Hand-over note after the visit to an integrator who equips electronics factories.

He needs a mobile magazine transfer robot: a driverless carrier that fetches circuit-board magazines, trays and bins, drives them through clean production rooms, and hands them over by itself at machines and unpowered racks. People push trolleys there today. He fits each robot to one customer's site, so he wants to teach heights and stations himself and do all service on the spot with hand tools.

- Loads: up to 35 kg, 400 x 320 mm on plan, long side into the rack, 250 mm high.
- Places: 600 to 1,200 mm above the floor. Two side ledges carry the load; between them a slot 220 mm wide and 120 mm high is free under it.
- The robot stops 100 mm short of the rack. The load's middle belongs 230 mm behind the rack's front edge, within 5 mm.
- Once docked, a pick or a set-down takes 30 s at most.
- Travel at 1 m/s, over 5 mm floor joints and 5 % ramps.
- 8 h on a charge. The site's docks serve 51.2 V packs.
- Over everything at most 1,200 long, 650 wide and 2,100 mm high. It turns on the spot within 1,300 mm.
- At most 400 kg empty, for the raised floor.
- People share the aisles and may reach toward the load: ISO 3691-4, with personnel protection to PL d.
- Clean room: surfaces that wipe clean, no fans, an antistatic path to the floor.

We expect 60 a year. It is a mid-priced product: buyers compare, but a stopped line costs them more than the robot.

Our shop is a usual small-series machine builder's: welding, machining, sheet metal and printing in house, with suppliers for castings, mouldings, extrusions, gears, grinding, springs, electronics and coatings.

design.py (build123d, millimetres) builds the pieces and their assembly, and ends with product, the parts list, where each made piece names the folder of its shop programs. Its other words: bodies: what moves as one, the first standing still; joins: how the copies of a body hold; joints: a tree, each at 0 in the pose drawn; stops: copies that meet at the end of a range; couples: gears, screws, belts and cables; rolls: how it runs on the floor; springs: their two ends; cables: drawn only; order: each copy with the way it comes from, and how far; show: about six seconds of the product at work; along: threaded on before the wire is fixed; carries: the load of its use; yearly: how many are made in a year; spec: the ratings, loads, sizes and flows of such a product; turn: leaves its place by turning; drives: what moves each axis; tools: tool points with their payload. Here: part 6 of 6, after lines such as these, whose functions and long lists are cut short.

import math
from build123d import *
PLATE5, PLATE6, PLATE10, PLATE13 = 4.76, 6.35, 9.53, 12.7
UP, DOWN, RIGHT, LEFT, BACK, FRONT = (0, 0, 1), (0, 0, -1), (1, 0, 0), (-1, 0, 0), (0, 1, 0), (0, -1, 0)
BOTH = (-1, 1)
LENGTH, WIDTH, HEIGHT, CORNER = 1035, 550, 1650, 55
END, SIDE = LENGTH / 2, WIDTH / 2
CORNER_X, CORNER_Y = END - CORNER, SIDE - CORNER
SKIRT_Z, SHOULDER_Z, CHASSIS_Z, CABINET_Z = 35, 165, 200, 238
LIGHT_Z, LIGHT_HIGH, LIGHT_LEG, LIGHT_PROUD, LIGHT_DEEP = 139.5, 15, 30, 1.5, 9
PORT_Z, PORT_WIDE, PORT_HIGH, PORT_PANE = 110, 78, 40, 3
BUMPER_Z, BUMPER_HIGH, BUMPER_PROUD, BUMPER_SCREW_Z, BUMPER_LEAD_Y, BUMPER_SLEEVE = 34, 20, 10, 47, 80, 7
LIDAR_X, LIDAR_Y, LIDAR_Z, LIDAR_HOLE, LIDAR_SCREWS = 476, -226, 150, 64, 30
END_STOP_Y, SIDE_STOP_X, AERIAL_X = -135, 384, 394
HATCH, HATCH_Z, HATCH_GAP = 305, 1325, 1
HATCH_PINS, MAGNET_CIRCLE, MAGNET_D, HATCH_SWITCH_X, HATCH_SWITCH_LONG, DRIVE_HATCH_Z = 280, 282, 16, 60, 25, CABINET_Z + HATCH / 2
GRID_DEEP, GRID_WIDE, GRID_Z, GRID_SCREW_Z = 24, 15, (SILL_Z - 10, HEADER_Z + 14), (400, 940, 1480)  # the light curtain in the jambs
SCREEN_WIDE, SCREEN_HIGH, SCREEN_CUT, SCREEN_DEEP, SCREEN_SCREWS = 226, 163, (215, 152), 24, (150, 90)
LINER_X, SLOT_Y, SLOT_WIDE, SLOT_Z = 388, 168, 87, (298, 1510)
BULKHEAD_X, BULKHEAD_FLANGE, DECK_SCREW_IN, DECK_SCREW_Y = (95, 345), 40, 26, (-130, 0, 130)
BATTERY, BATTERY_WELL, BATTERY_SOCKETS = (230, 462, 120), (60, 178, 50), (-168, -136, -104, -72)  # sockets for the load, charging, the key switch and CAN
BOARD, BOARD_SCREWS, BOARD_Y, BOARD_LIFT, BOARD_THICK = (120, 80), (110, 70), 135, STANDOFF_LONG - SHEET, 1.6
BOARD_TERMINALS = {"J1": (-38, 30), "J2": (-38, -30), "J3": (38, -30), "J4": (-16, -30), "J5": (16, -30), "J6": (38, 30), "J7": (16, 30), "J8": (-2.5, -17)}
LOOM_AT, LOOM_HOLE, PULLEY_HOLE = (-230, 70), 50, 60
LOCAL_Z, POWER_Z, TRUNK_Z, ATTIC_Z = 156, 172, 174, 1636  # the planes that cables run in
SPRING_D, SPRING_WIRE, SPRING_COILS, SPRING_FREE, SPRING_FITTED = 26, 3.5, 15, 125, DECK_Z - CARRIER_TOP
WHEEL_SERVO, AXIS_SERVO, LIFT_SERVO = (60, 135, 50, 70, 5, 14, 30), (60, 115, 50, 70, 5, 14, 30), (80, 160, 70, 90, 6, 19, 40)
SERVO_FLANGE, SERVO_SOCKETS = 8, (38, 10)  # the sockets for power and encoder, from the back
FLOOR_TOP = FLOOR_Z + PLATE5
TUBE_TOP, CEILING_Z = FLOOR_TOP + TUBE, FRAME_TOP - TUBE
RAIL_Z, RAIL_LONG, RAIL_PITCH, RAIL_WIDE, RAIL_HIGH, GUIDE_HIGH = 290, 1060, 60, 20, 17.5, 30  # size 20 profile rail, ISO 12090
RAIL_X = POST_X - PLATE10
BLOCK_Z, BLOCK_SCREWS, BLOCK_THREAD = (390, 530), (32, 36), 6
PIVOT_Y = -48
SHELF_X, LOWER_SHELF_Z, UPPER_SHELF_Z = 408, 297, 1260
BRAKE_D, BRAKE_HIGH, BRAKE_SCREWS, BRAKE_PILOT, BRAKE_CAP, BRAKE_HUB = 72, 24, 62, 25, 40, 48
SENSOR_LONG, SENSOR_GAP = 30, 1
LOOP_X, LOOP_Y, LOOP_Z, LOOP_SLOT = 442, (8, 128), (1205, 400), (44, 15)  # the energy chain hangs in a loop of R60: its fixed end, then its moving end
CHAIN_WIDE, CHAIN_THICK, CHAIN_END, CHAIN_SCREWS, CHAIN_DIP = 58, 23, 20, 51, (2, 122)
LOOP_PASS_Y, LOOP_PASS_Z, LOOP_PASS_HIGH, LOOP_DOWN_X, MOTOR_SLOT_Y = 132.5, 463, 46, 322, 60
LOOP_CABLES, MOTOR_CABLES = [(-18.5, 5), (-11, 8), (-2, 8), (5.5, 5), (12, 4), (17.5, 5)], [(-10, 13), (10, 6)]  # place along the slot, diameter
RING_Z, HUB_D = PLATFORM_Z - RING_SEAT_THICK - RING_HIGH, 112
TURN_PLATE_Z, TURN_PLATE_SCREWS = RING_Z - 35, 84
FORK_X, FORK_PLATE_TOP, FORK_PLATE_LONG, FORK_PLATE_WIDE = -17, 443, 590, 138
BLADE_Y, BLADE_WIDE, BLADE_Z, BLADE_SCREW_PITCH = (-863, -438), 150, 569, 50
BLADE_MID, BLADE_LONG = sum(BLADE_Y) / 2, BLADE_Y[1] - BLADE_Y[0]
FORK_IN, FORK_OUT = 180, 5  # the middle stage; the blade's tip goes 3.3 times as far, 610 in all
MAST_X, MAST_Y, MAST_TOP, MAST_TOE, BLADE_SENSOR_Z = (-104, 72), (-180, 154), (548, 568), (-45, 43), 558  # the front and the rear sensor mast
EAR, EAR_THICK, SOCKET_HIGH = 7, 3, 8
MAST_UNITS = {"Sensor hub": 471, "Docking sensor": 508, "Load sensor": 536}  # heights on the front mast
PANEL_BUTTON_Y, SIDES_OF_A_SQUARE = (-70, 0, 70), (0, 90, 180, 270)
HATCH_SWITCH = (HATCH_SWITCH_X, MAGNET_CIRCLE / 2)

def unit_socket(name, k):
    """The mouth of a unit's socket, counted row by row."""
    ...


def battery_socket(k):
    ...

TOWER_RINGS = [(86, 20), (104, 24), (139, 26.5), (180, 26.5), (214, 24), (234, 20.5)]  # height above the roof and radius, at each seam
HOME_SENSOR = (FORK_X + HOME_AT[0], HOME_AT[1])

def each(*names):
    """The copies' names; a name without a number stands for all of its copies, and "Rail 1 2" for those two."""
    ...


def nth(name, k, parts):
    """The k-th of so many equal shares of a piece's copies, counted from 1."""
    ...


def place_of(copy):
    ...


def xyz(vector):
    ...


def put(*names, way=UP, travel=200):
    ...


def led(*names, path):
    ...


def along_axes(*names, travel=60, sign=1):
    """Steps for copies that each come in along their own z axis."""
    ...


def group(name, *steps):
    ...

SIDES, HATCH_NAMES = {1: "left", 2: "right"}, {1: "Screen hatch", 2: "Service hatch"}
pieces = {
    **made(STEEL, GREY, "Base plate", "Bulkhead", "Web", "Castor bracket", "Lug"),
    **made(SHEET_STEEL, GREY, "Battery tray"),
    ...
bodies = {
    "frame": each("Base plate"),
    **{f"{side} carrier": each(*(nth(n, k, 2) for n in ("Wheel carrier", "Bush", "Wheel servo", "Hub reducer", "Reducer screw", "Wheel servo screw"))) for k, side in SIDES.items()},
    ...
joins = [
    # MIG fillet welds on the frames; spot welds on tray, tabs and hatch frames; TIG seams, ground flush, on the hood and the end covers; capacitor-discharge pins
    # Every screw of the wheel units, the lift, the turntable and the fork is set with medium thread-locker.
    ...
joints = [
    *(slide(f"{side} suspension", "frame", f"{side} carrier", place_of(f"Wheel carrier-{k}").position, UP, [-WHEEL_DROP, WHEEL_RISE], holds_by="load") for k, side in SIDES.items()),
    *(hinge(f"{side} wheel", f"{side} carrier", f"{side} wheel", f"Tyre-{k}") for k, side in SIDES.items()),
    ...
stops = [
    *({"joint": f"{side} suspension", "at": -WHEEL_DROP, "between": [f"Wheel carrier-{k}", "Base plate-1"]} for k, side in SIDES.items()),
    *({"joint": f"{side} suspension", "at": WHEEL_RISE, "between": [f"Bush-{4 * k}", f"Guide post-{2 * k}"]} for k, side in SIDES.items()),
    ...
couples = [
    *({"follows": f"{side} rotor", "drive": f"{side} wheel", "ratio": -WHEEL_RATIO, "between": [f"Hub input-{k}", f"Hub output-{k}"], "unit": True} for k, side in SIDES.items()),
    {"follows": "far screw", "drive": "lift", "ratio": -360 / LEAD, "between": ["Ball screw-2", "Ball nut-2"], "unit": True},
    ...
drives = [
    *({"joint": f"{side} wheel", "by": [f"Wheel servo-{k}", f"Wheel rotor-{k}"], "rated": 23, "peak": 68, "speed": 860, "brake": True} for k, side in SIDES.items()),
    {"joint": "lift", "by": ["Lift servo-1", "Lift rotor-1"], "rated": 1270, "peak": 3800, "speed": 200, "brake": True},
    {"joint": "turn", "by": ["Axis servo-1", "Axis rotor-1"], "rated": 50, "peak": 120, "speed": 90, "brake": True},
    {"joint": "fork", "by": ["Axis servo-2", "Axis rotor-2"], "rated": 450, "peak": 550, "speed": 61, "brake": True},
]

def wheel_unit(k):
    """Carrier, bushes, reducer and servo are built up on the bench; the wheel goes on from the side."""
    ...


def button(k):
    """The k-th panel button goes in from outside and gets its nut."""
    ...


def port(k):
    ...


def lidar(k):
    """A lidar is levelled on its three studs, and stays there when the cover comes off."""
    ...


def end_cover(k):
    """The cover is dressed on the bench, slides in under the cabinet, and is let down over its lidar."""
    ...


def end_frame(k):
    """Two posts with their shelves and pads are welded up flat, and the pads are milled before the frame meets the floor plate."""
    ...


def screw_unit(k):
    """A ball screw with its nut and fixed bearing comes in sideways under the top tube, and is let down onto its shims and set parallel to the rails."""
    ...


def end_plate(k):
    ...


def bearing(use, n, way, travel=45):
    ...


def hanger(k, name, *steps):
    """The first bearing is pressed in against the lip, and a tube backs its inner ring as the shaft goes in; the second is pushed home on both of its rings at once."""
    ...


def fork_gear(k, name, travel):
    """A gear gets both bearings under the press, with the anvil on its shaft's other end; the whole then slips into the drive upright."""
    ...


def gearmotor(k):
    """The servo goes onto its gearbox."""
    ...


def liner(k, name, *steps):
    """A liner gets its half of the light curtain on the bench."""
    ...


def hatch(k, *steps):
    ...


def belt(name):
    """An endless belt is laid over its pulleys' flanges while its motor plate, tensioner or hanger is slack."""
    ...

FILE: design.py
THROUGH_OPENING = [[0, 0, 200], [0, -600, 0]]
order = [
    # chassis
    put("Base plate"), put("Web"), put("Bulkhead"), put("Castor bracket 2 3", way=RIGHT), put("Castor bracket 1 4", way=LEFT), put("Lug"), put("Battery tray"),
    *along_axes("Deck nut", "Duct trim", travel=20),
    *(led(f"Castor plate {k}", f"Castor fork {k}", f"Castor wheel {k}", path=[[0, 0, -120]]) for k in range(1, 5)), *along_axes("Castor screw", travel=100),
    put("Contactor", "Main fuse", "Converter", "Release unit", "Radio switch", "Floor camera"), *along_axes("Base unit screw", travel=160), *port(1), *port(2), *lidar(1), *lidar(2),
    *wheel_unit(1), *wheel_unit(2), put("Guide post"), *along_axes("Post bolt 1 2 3 4"), put("Wheel spring"),
    # The deck is drawn down onto the four springs with long studs, which its screws then replace one by one.
    group("deck", put("Deck"), put("Riser", travel=20), put("Deck grommet", travel=20)), put("@deck", travel=60), *along_axes("Deck screw", "Post bolt 5 6 7 8"),
    # battery and electrics slide in under the deck, as they do in service
    put("Battery clamp 1", way=BACK), put("Battery", way=FRONT, travel=520), put("Battery clamp 2", way=FRONT), *along_axes("Battery clamp screw", travel=170),
    group("electrics", put("Electrical plate"), along_axes("Panel nut", travel=20), put("Board standoff", way=DOWN, travel=30),
          put("Navigation computer", "Servo drive 1 2", "Safety controller", "Inertial unit", "Speaker", travel=110), along_axes("Panel unit screw", travel=110),
          put("Interface board", travel=110), along_axes("Board screw", travel=110)),
    put("@electrics", way=FRONT, travel=540), *along_axes("Plate screw", travel=170),
    # upper frame and lift
    group("upper frame", put("Floor plate"), put("Long tube 1 2", travel=50), end_frame(1), end_frame(2), put("Long tube 3 4", travel=60), put("Roof pillar", travel=20),
          put("Floor grommet", "Loop grip 1", "Motor grip", travel=20), along_axes("Rivet nut", travel=20)),
    put("@upper frame", travel=60), *along_axes("Riser screw"),
    put("Rail 1 2", way=LEFT, travel=60), put("Rail 3 4", way=RIGHT, travel=60), *along_axes("Rail screw"),

    *(led(f"Guide block {n} {n + 4 - 2 * (n > 4) - 2 * (n <= 4)}", path=[[0, 0, RAIL_Z + RAIL_LONG + 50 - BLOCK_Z[(n + 1) % 2]], [100 if n > 4 else -100, 0, 0]]) for n in (1, 2, 5, 6)),
    *along_axes("Buffer", travel=30),
    group("trough", put("Chain trough"), put("Chain end 1", way=BACK, travel=40), along_axes("Chain screw 1 2")), put("@trough", way=RIGHT, travel=120), *along_axes("Trough screw", travel=40),
    *screw_unit(1), *screw_unit(2),
    put("Screw key 3", way=LEFT, travel=100), led("Screw pulley 3", path=[[0, 0, -55], [-150, 0, 0]]), put("Screw key 2", way=LEFT, travel=100), led("Screw pulley 2", path=[[0, 0, -32], [-150, 0, 0]]),
    put("Screw key 1", way=RIGHT, travel=100), led("Screw pulley 1", path=[[0, 0, -32], [150, 0, 0]]),
    *along_axes("Lift pulley screw", travel=100),
    group("lift motor", put("Motor plate"), put("Lift servo", "Lift rotor", travel=60), along_axes("Lift servo screw", travel=170), put("Motor pulley", way=DOWN, travel=40), along_axes("Motor pulley screw")),
    led("@lift motor", path=[[0, 0, 50], [-150, 0, 0]]), *along_axes("Motor plate screw", travel=180),
    belt("Motor belt"), belt("Long belt"), put("Tensioner hub", "Tensioner roller", travel=60), *along_axes("Tensioner screw"),
    put("Belt cover", "Belt guard", travel=60), *along_axes("Belt cover screw"), put("Floor plug", way=DOWN, travel=20),
    put("Limit bracket 1", travel=30), put("Limit bracket 2", way=DOWN, travel=30), *along_axes("Limit bracket screw", travel=120),
    *along_axes("Sensor nut 1 3", travel=8), put("Sensor 1 2", way=FRONT, travel=25), *along_axes("Sensor nut 2 4", travel=22),
    *end_plate(1), *end_plate(2),
    # liners, hood and ceiling
    *liner(2, "Far liner", button(7)), *liner(1, "Near liner"),
    put("Slot strip 1 2", way=LEFT, travel=100), put("Slot strip 3 4", way=RIGHT, travel=100), *along_axes("Liner screw", travel=30),
    group("roof", put("Roof"), put("Roof rib", "Lid frame", way=DOWN, travel=30), along_axes("Lid nut", travel=20)),
    group("hood", put("Shell"), put("Hatch frame 1", way=LEFT, travel=40), put("Hatch frame 2", "Drive frame", way=RIGHT, travel=40), put("Hood tab 3 4", way=DOWN, travel=60),
          put("Rear wall", way=BACK, travel=40), put("Hood tab 1 2", way=DOWN, travel=60), put("@roof", travel=40),
          put("Window 1", way=LEFT, travel=40), put("Window 2", way=RIGHT, travel=40), along_axes("Hatch nut", "Hatch magnet", "Hatch switch", travel=20), button(5), button(6),
          *(put(*(f"{name} {k}" for name in ("Tower foot", "Tower base", "Green tier", "Yellow tier", "Red tier", "Tower cap")), travel=20) for k in (1, 2)), along_axes("Tower screw")),
    put("@hood", travel=HEIGHT - CABINET_Z + 20), led("Tab screw", path=THROUGH_OPENING),
    group("ceiling", put("Ceiling"), along_axes("Ceiling nut", travel=20), put("Servo drive 3 4 5", "Module controller", "Safety module"), along_axes("Attic unit screw", travel=130),
          put("Bay lamp", way=DOWN, travel=60), along_axes("Lamp screw")),
    led("@ceiling", path=[[0, 0, -130], [0, -600, 0]]), *along_axes("Ceiling screw"),
    group("sill", put("Sill"), put("Sill lip", way=BACK, travel=20)), led("@sill", path=[[0, 0, 130], [0, -200, 0]]), led("Sill screw", path=THROUGH_OPENING),
    led("Cable cover", path=THROUGH_OPENING), led("Cable cover screw", path=THROUGH_OPENING),
    # fork and platform, built on the bench and set in through the opening
    group("blade", put("Blade"), put("Rack bar", "Plain bar", way=DOWN, travel=30), along_axes("Blade screw"), along_axes("Blade roller", "Wear strip", travel=30)),
    group("fork", put("Drive upright"), fork_gear(1, "Fork pinion", 60), fork_gear(2, "Fork idler", 40),
          put("Plain upright", way=RIGHT, travel=20), along_axes("Base roller", "Side guide", "Stop pin"),
          *(group(f"foot {k}", put(f"Foot {k}"), put(nth("Foot pin", k, 2), travel=20)) for k in (1, 2)), *(put(f"@foot {k}", way=DOWN, travel=20) for k in (1, 2)),
          put("Fork plate", way=DOWN, travel=20), along_axes("Upright screw", "Foot screw"), put("Turn pin", way=DOWN, travel=20),
          put("Side rack", way=LEFT), along_axes("Side rack screw"), put("Sensor bracket", way=LEFT), along_axes("Sensor bracket screw"), put("Sensor 4"), put("Sensor nut 6"),
          put("Pinion key"), put("Coupling", "Coupling spider", "Coupling hub", way=LEFT), put("Front mast", way=LEFT, travel=80), put("Rear mast", way=RIGHT, travel=60), along_axes("Mast screw", travel=140),
          put(*MAST_UNITS, way=LEFT, travel=40), along_axes("Mast unit screw"), put("Sensor 5", way=RIGHT, travel=40), along_axes("Sensor nut 7 8", travel=22),
          put("Fork rack", travel=40), put("Middle stage", way=FRONT, travel=620), along_axes("Rack screw", "Track stop screw"),
          put("@blade", way=FRONT, travel=150), put("Nose plate", way=FRONT, travel=340), along_axes("Nose screw", travel=340),
          hanger(1, "Hanger", put("Transfer shaft", way=RIGHT, travel=60), put("Bearing spacer 1", way=LEFT, travel=45), bearing("Hanger", 2, LEFT), along_axes("Pulley spacer")),
          # A slotted plate between the blade gear and its bearing carries the press's force to the outer ring, and is then drawn out sideways.
          hanger(2, "Front hanger", put("Bearing spacer 2", way=LEFT, travel=30), group("geared shaft", put("Blade gear"), bearing("Hanger", 4, RIGHT)),
                 put("@geared shaft", way=LEFT, travel=60), along_axes("Gear washer"), along_axes("Gear screw")),
          group("jack", put("Jack block"), along_axes("Jack screw")), put("@jack", way=LEFT, travel=60), led("Jack block screw", path=[[0, 0, -50], [-200, 0, 0]]), belt("Blade belt"),
          group("fork drive", put("Motor bracket"), put("Gearbox 2", "Gearbox input 2", "Gearbox output 2", way=LEFT, travel=50), along_axes(nth("Gearbox screw", 2, 2)), gearmotor(2)),
          put("@fork drive", way=LEFT, travel=80), along_axes("Motor bracket screw", travel=140), led("Coupling screw", path=[[0, 275, 0], [-200, 0, 0]]),
          led("Pulley cover", path=[[-18.5, 0, 0], [0, 0, 100]]), put("Gear cover", way=LEFT, travel=40), put("Fork shield", travel=100), along_axes("Cover screw", travel=120)),
    group("turn drive", put("Turn plate"), put("Gearbox 1", "Gearbox input 1", "Gearbox output 1", way=DOWN, travel=50), along_axes(nth("Gearbox screw", 1, 2)), put("Turn pinion", travel=40),
          along_axes("Turn pinion screw"), gearmotor(1), put("Sensor 3 6", way=DOWN, travel=70), put("Sensor nut 5 9", way=DOWN, travel=70)),
    group("platform", put("Platform"), put("Beam", way=DOWN, travel=40), put("Cross beam", way=DOWN, travel=40), along_axes("Platform screw"), put("Loop grip 2", way=DOWN, travel=20),
          put("Turn stop", travel=20), put("Ring seat", way=DOWN, travel=40), along_axes("Ring seat screw"),
          put("Slewing inner ring", "Slewing outer ring", way=DOWN, travel=40), along_axes("Outer ring screw"), put("Hub", travel=40), put("Ring gear", way=DOWN, travel=40),
          put("@fork", travel=30), along_axes("Inner ring screw", "Home mark screw", travel=80), put("Turn spacer", way=DOWN, travel=40), put("Gear guard", way=DOWN, travel=70),
          put("@turn drive", way=DOWN, travel=60), along_axes("Turn plate screw")),
    led("@platform", path=[[0, 0, 100], [0, -600, 0]]), *along_axes("Corner screw", travel=70),
    # what comes off for service goes on last
    *hatch(1, along_axes("Hatch pin", travel=20), put("Screen", "Display", way=RIGHT, travel=40), put("Screen strap", way=LEFT, travel=40), along_axes("Screen screw")),
    *hatch(2, button(8), button(9), button(10)), put("Drive hatch", way=LEFT, travel=60), *along_axes("Hatch screw"), put("Roof lid", travel=20), *along_axes("Lid screw"),
    put("Side cover 1", way=BACK), put("Side cover 2", way=FRONT), *along_axes("Side cover screw"), *end_cover(1), *end_cover(2),
]


# ---------------------------------------------------------------- cables
def spot(copy, x=0, y=0, z=0):
    return (place_of(copy) * Pos(x, y, z)).position


def socket(copy, k):
    return spot(copy, *unit_socket(copy.rsplit("-", 1)[0], k))


def terminal(name, along=0):
    """A plug's wires leave it beside the row of pins."""
    x, y = BOARD_TERMINALS[name]
    return spot("Interface board-1", x + along, y + 3, BOARD_THICK)


def riding(body, *points):
    return [(body, Vector(p)) for p in points]


def level(z, *points):
    """Points in one plane; a whole point among them is moved up or down into it."""
    return [Vector(*tuple(p)[:2], z) for p in points]


def cable(d, finish, *corners):
    """A cable along straight runs, each corner rounded to 3.1 diameters; a corner that is paired with a body rides on it."""
    marks = [c if isinstance(next(iter(c)), str) else ("frame", Vector(c)) for c in corners]
    points = [p for body, p in marks]
    ways = [(b - a).normalized() for a, b in zip(points, points[1:])]
    through = [(marks[0][0], points[0], ways[0])]
    for (body, p), before, after in zip(marks[1:], ways, ways[1:]):
        reach = 3.1 * d * math.tan(math.radians(before.get_angle(after)) / 2)
        through += [(body, p - before * reach, before), (body, p + after * reach, after)]
    through.append((marks[-1][0], points[-1], ways[-1]))
    kept = [through[0]] + [b for a, b in zip(through, through[1:-1]) if (b[1] - a[1]).length > 0.5 and (b[1] - points[-1]).length > 0.5] + [through[-1]]
    return {"d": d, "finish": finish, "through": [[body, [round(v, 2) for v in p], xyz(way)] for body, p, way in kept]}


def link(d, finish, start, z, *way):
    """A cable from one socket up to the plane z, along way, and down to the socket that ends it."""
    return cable(d, finish, start, *level(z, start, *way), way[-1])


def end_leads(k):
    """The first corners of the leads at one end of the chassis, each as far as its way through the outer bulkhead."""
    s = 3 - 2 * k
    flip = lambda *points: [Vector(s * x, s * y, z) for x, y, z in points]
    into = lambda x, y: flip((x, y, TRUNK_Z))
    strip = CORNER - LIGHT_DEEP - 2
    return {
        "lidar": flip((LIDAR_X - 18.4, LIDAR_Y + 13.8, TRUNK_Z)) + into(376, -146),
        "scan": flip((LIDAR_X - 18.4, LIDAR_Y + 13.8, TRUNK_Z - 7)) + into(372, -155),
        "end stop": [spot(f"Stop body-{2 * k - 1}", z=z) for z in (-30, -50)] + into(390, END_STOP_Y),
        "side stop": [spot(f"Stop body-{2 * k}", z=z) for z in (-30, -50)] + into(SIDE_STOP_X, 152),
        "aerial": [spot(f"Aerial-{k}", z=z) for z in (-10, -30)] + into(AERIAL_X, -122),
        "bumper": flip((END - 4, BUMPER_LEAD_Y, BUMPER_SCREW_Z), (490, BUMPER_LEAD_Y, BUMPER_SCREW_Z), (490, BUMPER_LEAD_Y, TRUNK_Z)) + into(400, 140),
        "light": flip((CORNER_X - LIGHT_LEG, CORNER_Y + strip, LIGHT_Z), (410, CORNER_Y + strip, LIGHT_Z)) + into(410, 126),
        "light to light": flip(*((CORNER_X + strip, t * (CORNER_Y - LIGHT_LEG), LIGHT_Z) for t in BOTH)),
    }


def lead(d, finish, k, name, end):
    """A lead from one end of the chassis to a socket in the electrical bay."""
    first = end_leads(k)[name]
    inside = -BULKHEAD_X[0] - 18 if k == 1 else 12 - BULKHEAD_X[1]
    return cable(d, finish, *first, *level(TRUNK_Z, (inside, first[-1].Y), end), end)


def servo_socket(copy, servo, k, out=0, aside=0):
    """k: 0 for power and brake, 1 for the encoder."""
    return spot(copy, aside, servo[0] / 2 + 12 + out, SERVO_SOCKETS[k] - servo[1])


def wheel_cable(side, k):
    """k: 0 for power and brake and 1 for the encoder, both to the drive; 2 for the encoder's safe channels, to the safety controller."""
    end = socket(f"Servo drive-{3 - side}", 2 - k) if k < 2 else socket(GUARD, 29 - 10 * side)
    start, y = servo_socket(f"Wheel servo-{side}", WHEEL_SERVO, min(k, 1), aside=(0, -4.5, 4.5)[k]), (3 - 2 * side) * (98, 34, 26)[k]
    return cable((10, 5, 5)[k], (POWER, SIGNAL, SAFETY)[k], *riding(f"{SIDES[side]} carrier", start, *level(LOCAL_Z + 4, start)), *level(LOCAL_Z + 4, (-70, y), (-110, y), end), end)


def far_post(n, first):
    """The n-th cable's way up through the grommets, under the far liner and on behind the far post."""
    (x, y, _), z, lane, wall = first[-1], FLOOR_TOP + 21, (99, 108, 116, 124, 132, 139)[n], 13.5 - END
    return [*first, Vector(x, y, z), Vector(-400, lane, z), Vector(wall, lane, z), Vector(wall, lane, 310), Vector(wall, SLOT_Y - 44 + 11 * n, 400)]


def riser(d, finish, n, first, end):
    """From the chassis to a socket in the attic."""
    way = far_post(n, first)
    return cable(d, finish, *way, *level(ATTIC_Z, way[-1], (-380, 125 - 9 * n), end), end)


def hatch_lead(finish, n, first, copy, above):
    """From the chassis to a switch in the service hatch."""
    way, end = far_post(n, first), button_socket(copy)
    return cable(4, finish, *way, *level(end.Z + above, way[-1], end), end)


def lift_cable(k):
    """From the attic through the far upper shelf to the side of the lift servo's socket."""
    (step, d), start = MOTOR_CABLES[k], socket("Servo drive-3", 1 + k)
    end, top = servo_socket("Lift servo-1", LIFT_SERVO, k, -6) - Vector(9, 0, 0), (18 - RAIL_X, 20 + 20 * k)
    bend = end - Vector(3.2 * d, 0, 0)
    return cable(d, (POWER, SIGNAL)[k], start, *level(ATTIC_Z, start, top), (*top, CEILING_Z - 30), *((step - LOOP_X, MOTOR_SLOT_Y, z) for z in (1330, 1150)), *level(700, bend), bend, end)


def chain_line(x):
    """The energy chain's line between its end links."""
    (fixed, moving), low = LOOP_Y, LOOP_Z[1] - CHAIN_END
    return [["frame", [x, fixed, LOOP_Z[0]], DOWN], ["carriage", [x, fixed, low], DOWN], ["carriage", [x, (fixed + moving) / 2, low - (moving - fixed) / 2], BACK],
            ["carriage", [x, moving, low], UP], ["carriage", [x, moving, LOOP_Z[1]], UP]]


def to_carriage(n, start, *way):
    """The n-th of six chain cables: from the attic down through the upper shelf, through the energy chain, along the shield and down through the platform."""
    step, d = LOOP_CABLES[n]
    x, (fixed, moving), z = LOOP_X + step, LOOP_Y, LOOP_PASS_Z + step
    down = cable(d, SUPPLY, start, *level(ATTIC_Z, start, (RAIL_X - 18, fixed + 2 * step)), (RAIL_X - 18, fixed + 2 * step, CEILING_Z - 30), (x, fixed, 1330), (x, fixed, UPPER_SHELF_Z - 10))
    corners = [(x, moving, LOOP_Z[1] + CHAIN_END), (x, LOOP_PASS_Y, z), (LOOP_DOWN_X - step, LOOP_PASS_Y, z), (LOOP_DOWN_X - step, LOOP_PASS_Y, tuple(way[0][1])[2])]
    return down | {"through": [*down["through"], *chain_line(x), *cable(d, SUPPLY, *riding("carriage", *corners), *way)["through"]]}


def to_fork(n, start, pivot, *way):
    """On through the hollow pivot, and out under the drive upright."""
    x, y = pivot[0], PIVOT_Y + pivot[1]
    return to_carriage(n, start, *riding("carriage", *level(TURN_PLATE_Z - 22, (260, y), (x, y)), (x, y, RING_Z)), *riding("turntable", (x, y, FORK_PLATE_TOP + 12), *way))


def to_hub(k, *way):
    """A sensor's lead on the turntable, into the hub's k-th socket."""
    end = socket("Sensor hub-1", k)
    return cable(4, SIGNAL, *riding("turntable", *way, (way[-1].X, end.Y, end.Z), end))


def drop(d, finish, start, *way):
    """From a socket across the attic; way begins with the place where it goes down."""
    return cable(d, finish, start, *level(ATTIC_Z - 14, start, way[0]), *way[1:])


def button_socket(copy, deep=22):
    return spot(copy, z=-deep) + Vector(0, 0, 11)


def button_lead(k, copy, x, y, deep=22):
    """Down the end bay to the side of a button's contact block."""
    end = button_socket(copy, deep)
    return drop(4, SAFETY, socket(MODULE, k), (x, y), (x, y, end.Z + 120), (end.X, end.Y, end.Z + 30), end)


def limit_lead(k):
    """Down behind the near post to a limit sensor."""
    end, post = spot(f"Sensor-{k}", z=SENSOR_LONG), (500, 13 - SLOT_Y - 8 * k)
    return drop(4, SIGNAL, socket(CONTROLLER, 5 + k), post, *level(end.Z, post, (post[0], end.Y - 15), (end.X, end.Y - 15)), end)


POWER, SUPPLY, SIGNAL, SAFETY, DATA = "orange rubber", "black rubber", "green rubber", "yellow rubber", "blue rubber"
COMPUTER, GUARD, MODULE, CONTROLLER = "Navigation computer-1", "Safety controller-1", "Safety module-1", "Module controller-1"
BATTERY_PLUGS = [spot("Battery-1", *battery_socket(k)) for k in range(len(BATTERY_SOCKETS))]
FORK_SOCKETS = [servo_socket("Axis servo-2", AXIS_SERVO, k) for k in (0, 1)]
TURN_SOCKETS = [servo_socket("Axis servo-1", AXIS_SERVO, k) for k in (0, 1)]
STOW_PLUGS, STOW_LEAD_Z = [spot(f"Sensor-{k}", z=SENSOR_LONG) for k in (6, 3)], TURN_PLATE_Z - 40

# Supply rails. Each cable holds both poles, and each end has a keyed plug. Nothing is above 60 V; the frames are bonded through their screws, and drain through the tyres.
#   The key switch works the battery's isolator, so that nothing outside the battery is live when it is off.
#   51.2 V, 30 A (60 A for two seconds), 6 mm2 throughout, good for 36 A: battery -> 30 A fuse -> contactor 1 -> contactor 2 -> wheel drives 1 and 2,
#     and up the far post to drive 3 (lift), looped on to 4 (turn) and 5 (fork).
#   51.2 V, 20 A, 4 mm2: charging contacts -> the battery's fused port, which is dead until it finds the charger.
#   51.2 V, 6 A, 1.5 mm2: 10 A fuse -> converter.
#   24 V, 7 A: converter -> interface board, whose fuses feed the computer (3 A), the module controller with the safety module and the logic of drives 3 to 5 (5 A), the logic of
#     the wheel drives (2 A), the safety controller with its lidars and contactor coils (2 A), and the corner lights and the release unit's charger (2 A).
#     This rail is taken off before the contactors, so drives, encoders and data links stay alive through every stop; lift, turn and fork have multi-turn encoders, and are never homed.
#   The battery's gauge reports charge, current and cell temperatures to the computer by CAN. The robot docks between jobs, and at 20 % at the latest: at 245 W that is
#     after 8.4 h of the 10.4 that a full pack holds. It starts no transfer under 15 %.
# Motors, brakes and encoders: a thick cable (three phases, earth, brake pair) and a thin one (encoder) from the drive to each servo; each drive makes its brake's 24 V, and limits its cable's heat.
#   Right wheel drive 1 and left wheel drive 2: 10 A, 30 A peak, 1.5 mm2. Lift drive 3: 19 A, 57 A peak, 2.5 mm2.
#   Turn drive 4: 6 A, 15 A peak, and fork drive 5, limited to 3 A: 0.5 mm2, both through the energy chain, whose radius is 7.5 of their diameters.
#   The safety module feeds the two screw brakes and reads their encoders; it shuts both when a screw overspeeds or the two fall out of step.
#   The release button in the service hatch opens both wheel brakes from the release unit's own cell, only while it is held, so that a stopped or flat robot can be pushed.
#     Its second contact goes to the safety module, and the release unit's mirror contact to the safety controller: either takes the torque off and blocks the reset.
# Stop circuit, two channels: four chassis buttons, two bumpers and the lidars' safe outputs go to the safety controller; three cabinet buttons, the reset, the screen hatch's
#   switch and the light curtain go to the safety module, which the yellow riser ties to it. Each drive has a torque-off lead of its own from one of the two, which sets the brakes.
#   The safety controller drops both contactors, each from its own output, and reads their mirror contacts before it allows a reset. The module controller has no part in this.
#   Speed: each wheel's encoder has a second lead to the safety controller, which alone picks the lidars' fields. The short field for docking holds only under 0.3 m/s.
#   Fork: the safety module reads fork in on sensors 4 and 5, through the safe hub on the turntable, and turn stowed on sensors 3 and 6. The wheels get torque only while all four are on.
#   While the fork stands in the opening, the curtain blanks the beams that fork and load shade, and no others. After a trip, holding the reset button lets the lift creep up, and only up.
# Sensors: lift low and lift high go to the module controller, as do screen, towers and lamp; load and docking sensor reach it through the hub and the safety module's data link.
#   Depth camera, floor camera, inertial unit, speaker and radio switch are fed by the computer; the lidars' scans and the two aerials go to the radio switch.
#   There is no fan: 85 W warm the chassis by 10 K.
cables = [
    # 51.2 V
    link(11, POWER, BATTERY_PLUGS[0], LOCAL_Z + 2, socket("Main fuse-1", 0)),
    link(11, POWER, socket("Main fuse-1", 2), LOCAL_Z - 10, socket("Contactor-1", 2)),
    link(11, POWER, socket("Contactor-1", 3), LOCAL_Z + 2, socket("Contactor-2", 1)),
    link(11, POWER, socket("Contactor-2", 0), POWER_Z, (-120, -30), socket("Servo drive-1", 4)),
    link(11, POWER, socket("Contactor-2", 2), POWER_Z, (362, 28), socket("Servo drive-2", 4)),
    link(7, POWER, socket("Main fuse-1", 1), TRUNK_Z, (420, -14), (-365, -14), socket("Converter-1", 0)),
    cable(10, POWER, spot("Charging block-1"), (-446, 0, PORT_Z), *level(TRUNK_Z, (-446, 0), (-385, 96), (200, 96), BATTERY_PLUGS[1]), BATTERY_PLUGS[1]),
    riser(11, POWER, 0, [socket("Contactor-2", 3), *level(POWER_Z, socket("Contactor-2", 3), (340, 110), (-125, 110), (LOOM_AT[0] + 10, LOOM_AT[1] + 8))], socket("Servo drive-3", 0)),
    link(11, POWER, socket("Servo drive-3", 4), ATTIC_Z, socket("Servo drive-4", 0)),
    link(11, POWER, socket("Servo drive-4", 1), ATTIC_Z, socket("Servo drive-5", 0)),
    hatch_lead(SUPPLY, 4, [BATTERY_PLUGS[2], *level(TRUNK_Z, BATTERY_PLUGS[2], (240, -88), (-125, -88), (LOOM_AT[0] + 6, LOOM_AT[1] - 10))], "Key switch-1", 60),
    # 24 V
    link(6, SUPPLY, socket("Converter-1", 1), LOCAL_Z, (-375, 110), (-330, 110), terminal("J1")),
    link(6, SUPPLY, terminal("J2"), LOCAL_Z, socket(GUARD, 13)),
    link(4, SUPPLY, terminal("J3"), LOCAL_Z - 8, (-300, 100), socket("Release unit-1", 1)),
    link(5, SUPPLY, terminal("J4"), LOCAL_Z - 4, (-290, 90), (-305, -60), socket(COMPUTER, 6)),
    riser(6, SUPPLY, 1, [terminal("J5"), *level(LOCAL_Z, terminal("J5"), (LOOM_AT[0] - 10, LOOM_AT[1] + 8))], socket(CONTROLLER, 19)),
    link(6, SUPPLY, socket(CONTROLLER, 17), ATTIC_Z - 14, socket(MODULE, 4)),
    *(link(4, SUPPLY, terminal("J8", 15 - 10 * k), LOCAL_Z - 10, socket(f"Servo drive-{k}", 6)) for k in (1, 2)),
    *(link(4, SUPPLY, socket(CONTROLLER, n), ATTIC_Z - 26, socket(f"Servo drive-{k}", 6)) for k, n in ((3, 15), (4, 9), (5, 8))),
    *(lead(4, SUPPLY, k, "light", terminal(name)) for k, name in ((1, "J6"), (2, "J7"))),
    *(cable(3, SUPPLY, *end_leads(k)["light to light"]) for k in (1, 2)),
    # servos and brakes
    *(wheel_cable(side, k) for side in SIDES for k in range(3)),
    *(lift_cable(k) for k in (0, 1)),
    {"d": CHAIN_THICK, "finish": "black plastic", "through": chain_line(LOOP_X)},  # the energy chain, drawn by its thickness
    *(to_carriage(2 - 2 * k, socket("Servo drive-4", 4 - k), *riding("carriage", end + Vector(0, 34 + 12 * k, 0), end)) for k, end in enumerate(TURN_SOCKETS)),
    *(to_fork(1 + 2 * k, socket("Servo drive-5", 4 - k), (-20 + 10 * k, 4 + 8 * k), (-62 + 10 * k, 10, FORK_PLATE_TOP + 12), end + Vector(32 + 10 * k, 0, 0), end) for k, end in enumerate(FORK_SOCKETS)),
    *(drop(6, SAFETY, socket(MODULE, n), end, end) for n, end in ((6, spot("Screw brake-1", 0, -BRAKE_SCREWS / 2, BRAKE_HIGH)), (2, spot("Screw brake-2", 0, BRAKE_SCREWS / 2, BRAKE_HIGH)))),
    *(link(4, SUPPLY, socket("Release unit-1", 6 - 3 * k), LOCAL_Z + 8, (-370, 14 + 8 * k), (-320, 8 * k), socket(f"Servo drive-{k}", 5)) for k in (1, 2)),
    hatch_lead(SUPPLY, 5, [socket("Release unit-1", 2), *level(TRUNK_Z - 6, socket("Release unit-1", 2), (LOOM_AT[0] - 2, LOOM_AT[1] + 15))], "Release button-1", 40),
    # stop circuit
    *(lead(d, SAFETY, k, name, socket(GUARD, n)) for k, sockets in ((1, (8, 7, 18, 17)), (2, (11, 12, 1, 2))) for name, d, n in zip(("lidar", "end stop", "side stop", "bumper"), (5, 4, 4, 4), sockets)),
    *(link(4, SAFETY, socket(GUARD, 2 + k), LOCAL_Z, socket(f"Servo drive-{k}", 0)) for k in (1, 2)),
    *(link(5, SAFETY, socket(GUARD, n), TRUNK_Z, (-120, y), (335, y), socket(f"Contactor-{k}", 4)) for k, n, y in ((1, 6, 10), (2, 16, 124))),
    link(4, SAFETY, socket("Release unit-1", 5), LOCAL_Z + 4, (-375, 90), (-330, 90), socket(GUARD, 10)),
    riser(5, SAFETY, 2, [socket(GUARD, 14)], socket(MODULE, 11)),
    *(link(4, SAFETY, socket(MODULE, n), ATTIC_Z - 20, socket(f"Servo drive-{k}", 5)) for k, n in ((3, 10), (4, 16), (5, 5))),
    button_lead(13, "Stop body-5", 425, -228), button_lead(14, "Stop body-6", 500, 150), button_lead(12, "Stop body-7", -415, 235), button_lead(3, "Reset button-1", -497, 0),
    button_lead(0, "Release button-1", -500, PANEL_BUTTON_Y[2], deep=14),
    drop(4, SAFETY, socket(MODULE, 15), (430, HATCH_SWITCH_X), (430, HATCH_SWITCH_X, HATCH_Z + HATCH_SWITCH[1]), spot("Hatch switch-1", z=HATCH_SWITCH_LONG)),
    *(link(4, SAFETY, socket(MODULE, n), ATTIC_Z - 14, (x, -228), spot(f"Light grid-{k}", GRID_DEEP / 2, 0, GRID_Z[1] - SOCKET_HIGH)) for k, n, x in ((1, 7, 220), (2, 1, -220))),
    to_carriage(4, socket(MODULE, 8), *riding("carriage", *level(STOW_LEAD_Z, (260, STOW_PLUGS[0].Y), STOW_PLUGS[0]), STOW_PLUGS[0])),
    cable(4, SAFETY, *riding("carriage", STOW_PLUGS[0], *level(STOW_LEAD_Z, *STOW_PLUGS), STOW_PLUGS[1])),  # from a T-piece on the first plug, on a core of its own
    to_fork(5, socket(MODULE, 17), (-4, -16), *level(FORK_PLATE_TOP + 12, (-55, -122), (-159, -122)), socket("Sensor hub-1", 5) + Vector(-24, 0, 0), socket("Sensor hub-1", 5)),
    # data and sensors
    *(link(4, DATA, socket(COMPUTER, 7 + k), LOCAL_Z - 6, socket(f"Servo drive-{k}", 3)) for k in (1, 2)),
    link(5, DATA, socket(COMPUTER, 7), LOCAL_Z + 8, socket(GUARD, 5)),
    link(5, DATA, BATTERY_PLUGS[3], TRUNK_Z, (240, -96), (-120, -96), socket(COMPUTER, 11)),
    link(5, DATA, socket(CONTROLLER, 16), ATTIC_Z - 6, socket(MODULE, 9)),
    riser(5, DATA, 3, [socket(COMPUTER, 1), *level(LOCAL_Z + 8, socket(COMPUTER, 1), (LOOM_AT[0] - 12, LOOM_AT[1] - 6))], socket(CONTROLLER, 0)),
    cable(5, DATA, spot("Depth camera-1"), (464, 0, PORT_Z), *level(TRUNK_Z, (464, 0), (440, -104), (-120, -104), socket(COMPUTER, 10)), socket(COMPUTER, 10)),
    link(5, DATA, socket("Floor camera-1", 0), LOCAL_Z - 14, (-120, 0), socket(COMPUTER, 4)),
    link(4, DATA, socket("Inertial unit-1", 0), LOCAL_Z - 12, socket(COMPUTER, 3)),
    link(4, SUPPLY, socket("Speaker-1", 0), LOCAL_Z - 12, (-312, -100), socket(COMPUTER, 2)),
    link(5, DATA, socket("Radio switch-1", 0), LOCAL_Z, (-380, -100), (-330, -100), socket(COMPUTER, 0)),
    *(cable(5, DATA, *end_leads(k)["scan"][:3 - k], *level(TRUNK_Z, *way, end), end) for k, way, end in ((1, [(-380, -155)], socket("Radio switch-1", 2)), (2, [(-420, 170)], socket("Radio switch-1", 4)))),
    *(cable(3, SUPPLY, *end_leads(k)["aerial"], *level(TRUNK_Z, (-425, 122 * (2 * k - 3)), socket("Radio switch-1", 2 * k - 1)), socket("Radio switch-1", 2 * k - 1)) for k in (1, 2)),
    *(link(4, DATA, socket(CONTROLLER, 9 + k), ATTIC_Z - 6, socket(f"Servo drive-{k}", 3 - (k > 3))) for k in (3, 4, 5)),
    *(limit_lead(k) for k in (1, 2)),
    to_hub(4, spot("Sensor-4", z=SENSOR_LONG), *level(FORK_PLATE_TOP + 14, HOME_SENSOR, (-60, 180), (-48, -112), (-165, -112))),
    to_hub(2, spot("Sensor-5", z=SENSOR_LONG), (94, MAST_Y[1], BLADE_SENSOR_Z), *level(FORK_PLATE_TOP + 4, (94, 194), (-130, 194)), *level(518, (-130, 194), (-130, -115), (-155, -162))),
    *(to_hub(k, socket(name, 0), socket(name, 0) + Vector(-out, 0, 0)) for name, out, k in (("Docking sensor-1", 15, 1), ("Load sensor-1", 21, 0))),
    drop(6, DATA, socket(CONTROLLER, 5), (424, 52), (424, 52, HATCH_Z - 30), spot("Screen-1", 52, -30, -SCREEN_DEEP)),
    *(link(5, SUPPLY, socket(CONTROLLER, 5 - k), ATTIC_Z - 12, (s * 340, s * -110), spot(f"Tower foot-{k}", z=-5)) for k, s in ((1, 1), (2, -1))),
    drop(4, SUPPLY, socket(CONTROLLER, 18), (0, 0), spot("Bay lamp-1", z=SOCKET_HIGH)),
]
product = {
    "name": "Mobile magazine",
    "yearly": 60,
    "pieces": pieces,
    "bodies": bodies,
    "joins": joins,
    "joints": joints,
    "stops": stops,
    "couples": couples,
    "drives": drives,
    "springs": [{"copy": copy, "from": [f"{SIDES[n // 2 + 1]} carrier", xyz(place_of(copy).position)], "to": ["frame", xyz(place_of(copy).position + Vector(0, 0, SPRING_FITTED))]}
                for n, copy in enumerate(each("Wheel spring"))],
    "rolls": {"along": RIGHT, "wheels": [[f"{side} wheel", f"Tyre-{k}"] for k, side in SIDES.items()] + [[f"castor wheel {k}", f"Castor wheel-{k}"] for k in range(1, 5)]},
    "tools": [{"on": "Blade-1", "at": [FORK_X, BLADE_MID, BLADE_Z + PLATE6], "payload_kg": 35}],
    "carries": [{"on": ["Blade-1"], "newtons": 343}],
    "cables": cables,
    "order": order,
    "show": [
        {"move": {"lift": 30}, "seconds": 0.5},
        {"move": {"fork": -FORK_IN}, "seconds": 1.2},
        {"move": {"turn": 90}, "seconds": 0.8},
        {"light": True, "seconds": 0.2},
        {"move": {"roll": 500, "lift": 600}, "seconds": 1.6},
        {"move": {"turn": 0}, "seconds": 0.8},
        {"move": {"fork": 0}, "seconds": 1.2},
        {"move": {"lift": 570}, "seconds": 0.4},
    ],
    "spec": {"grams": 347000, "size": [LENGTH + 2 * BUMPER_PROUD, None, HEIGHT + TOWER_RINGS[-1][0]], "volts": 51.2, "watts": 245, "run_hours": 8},
}
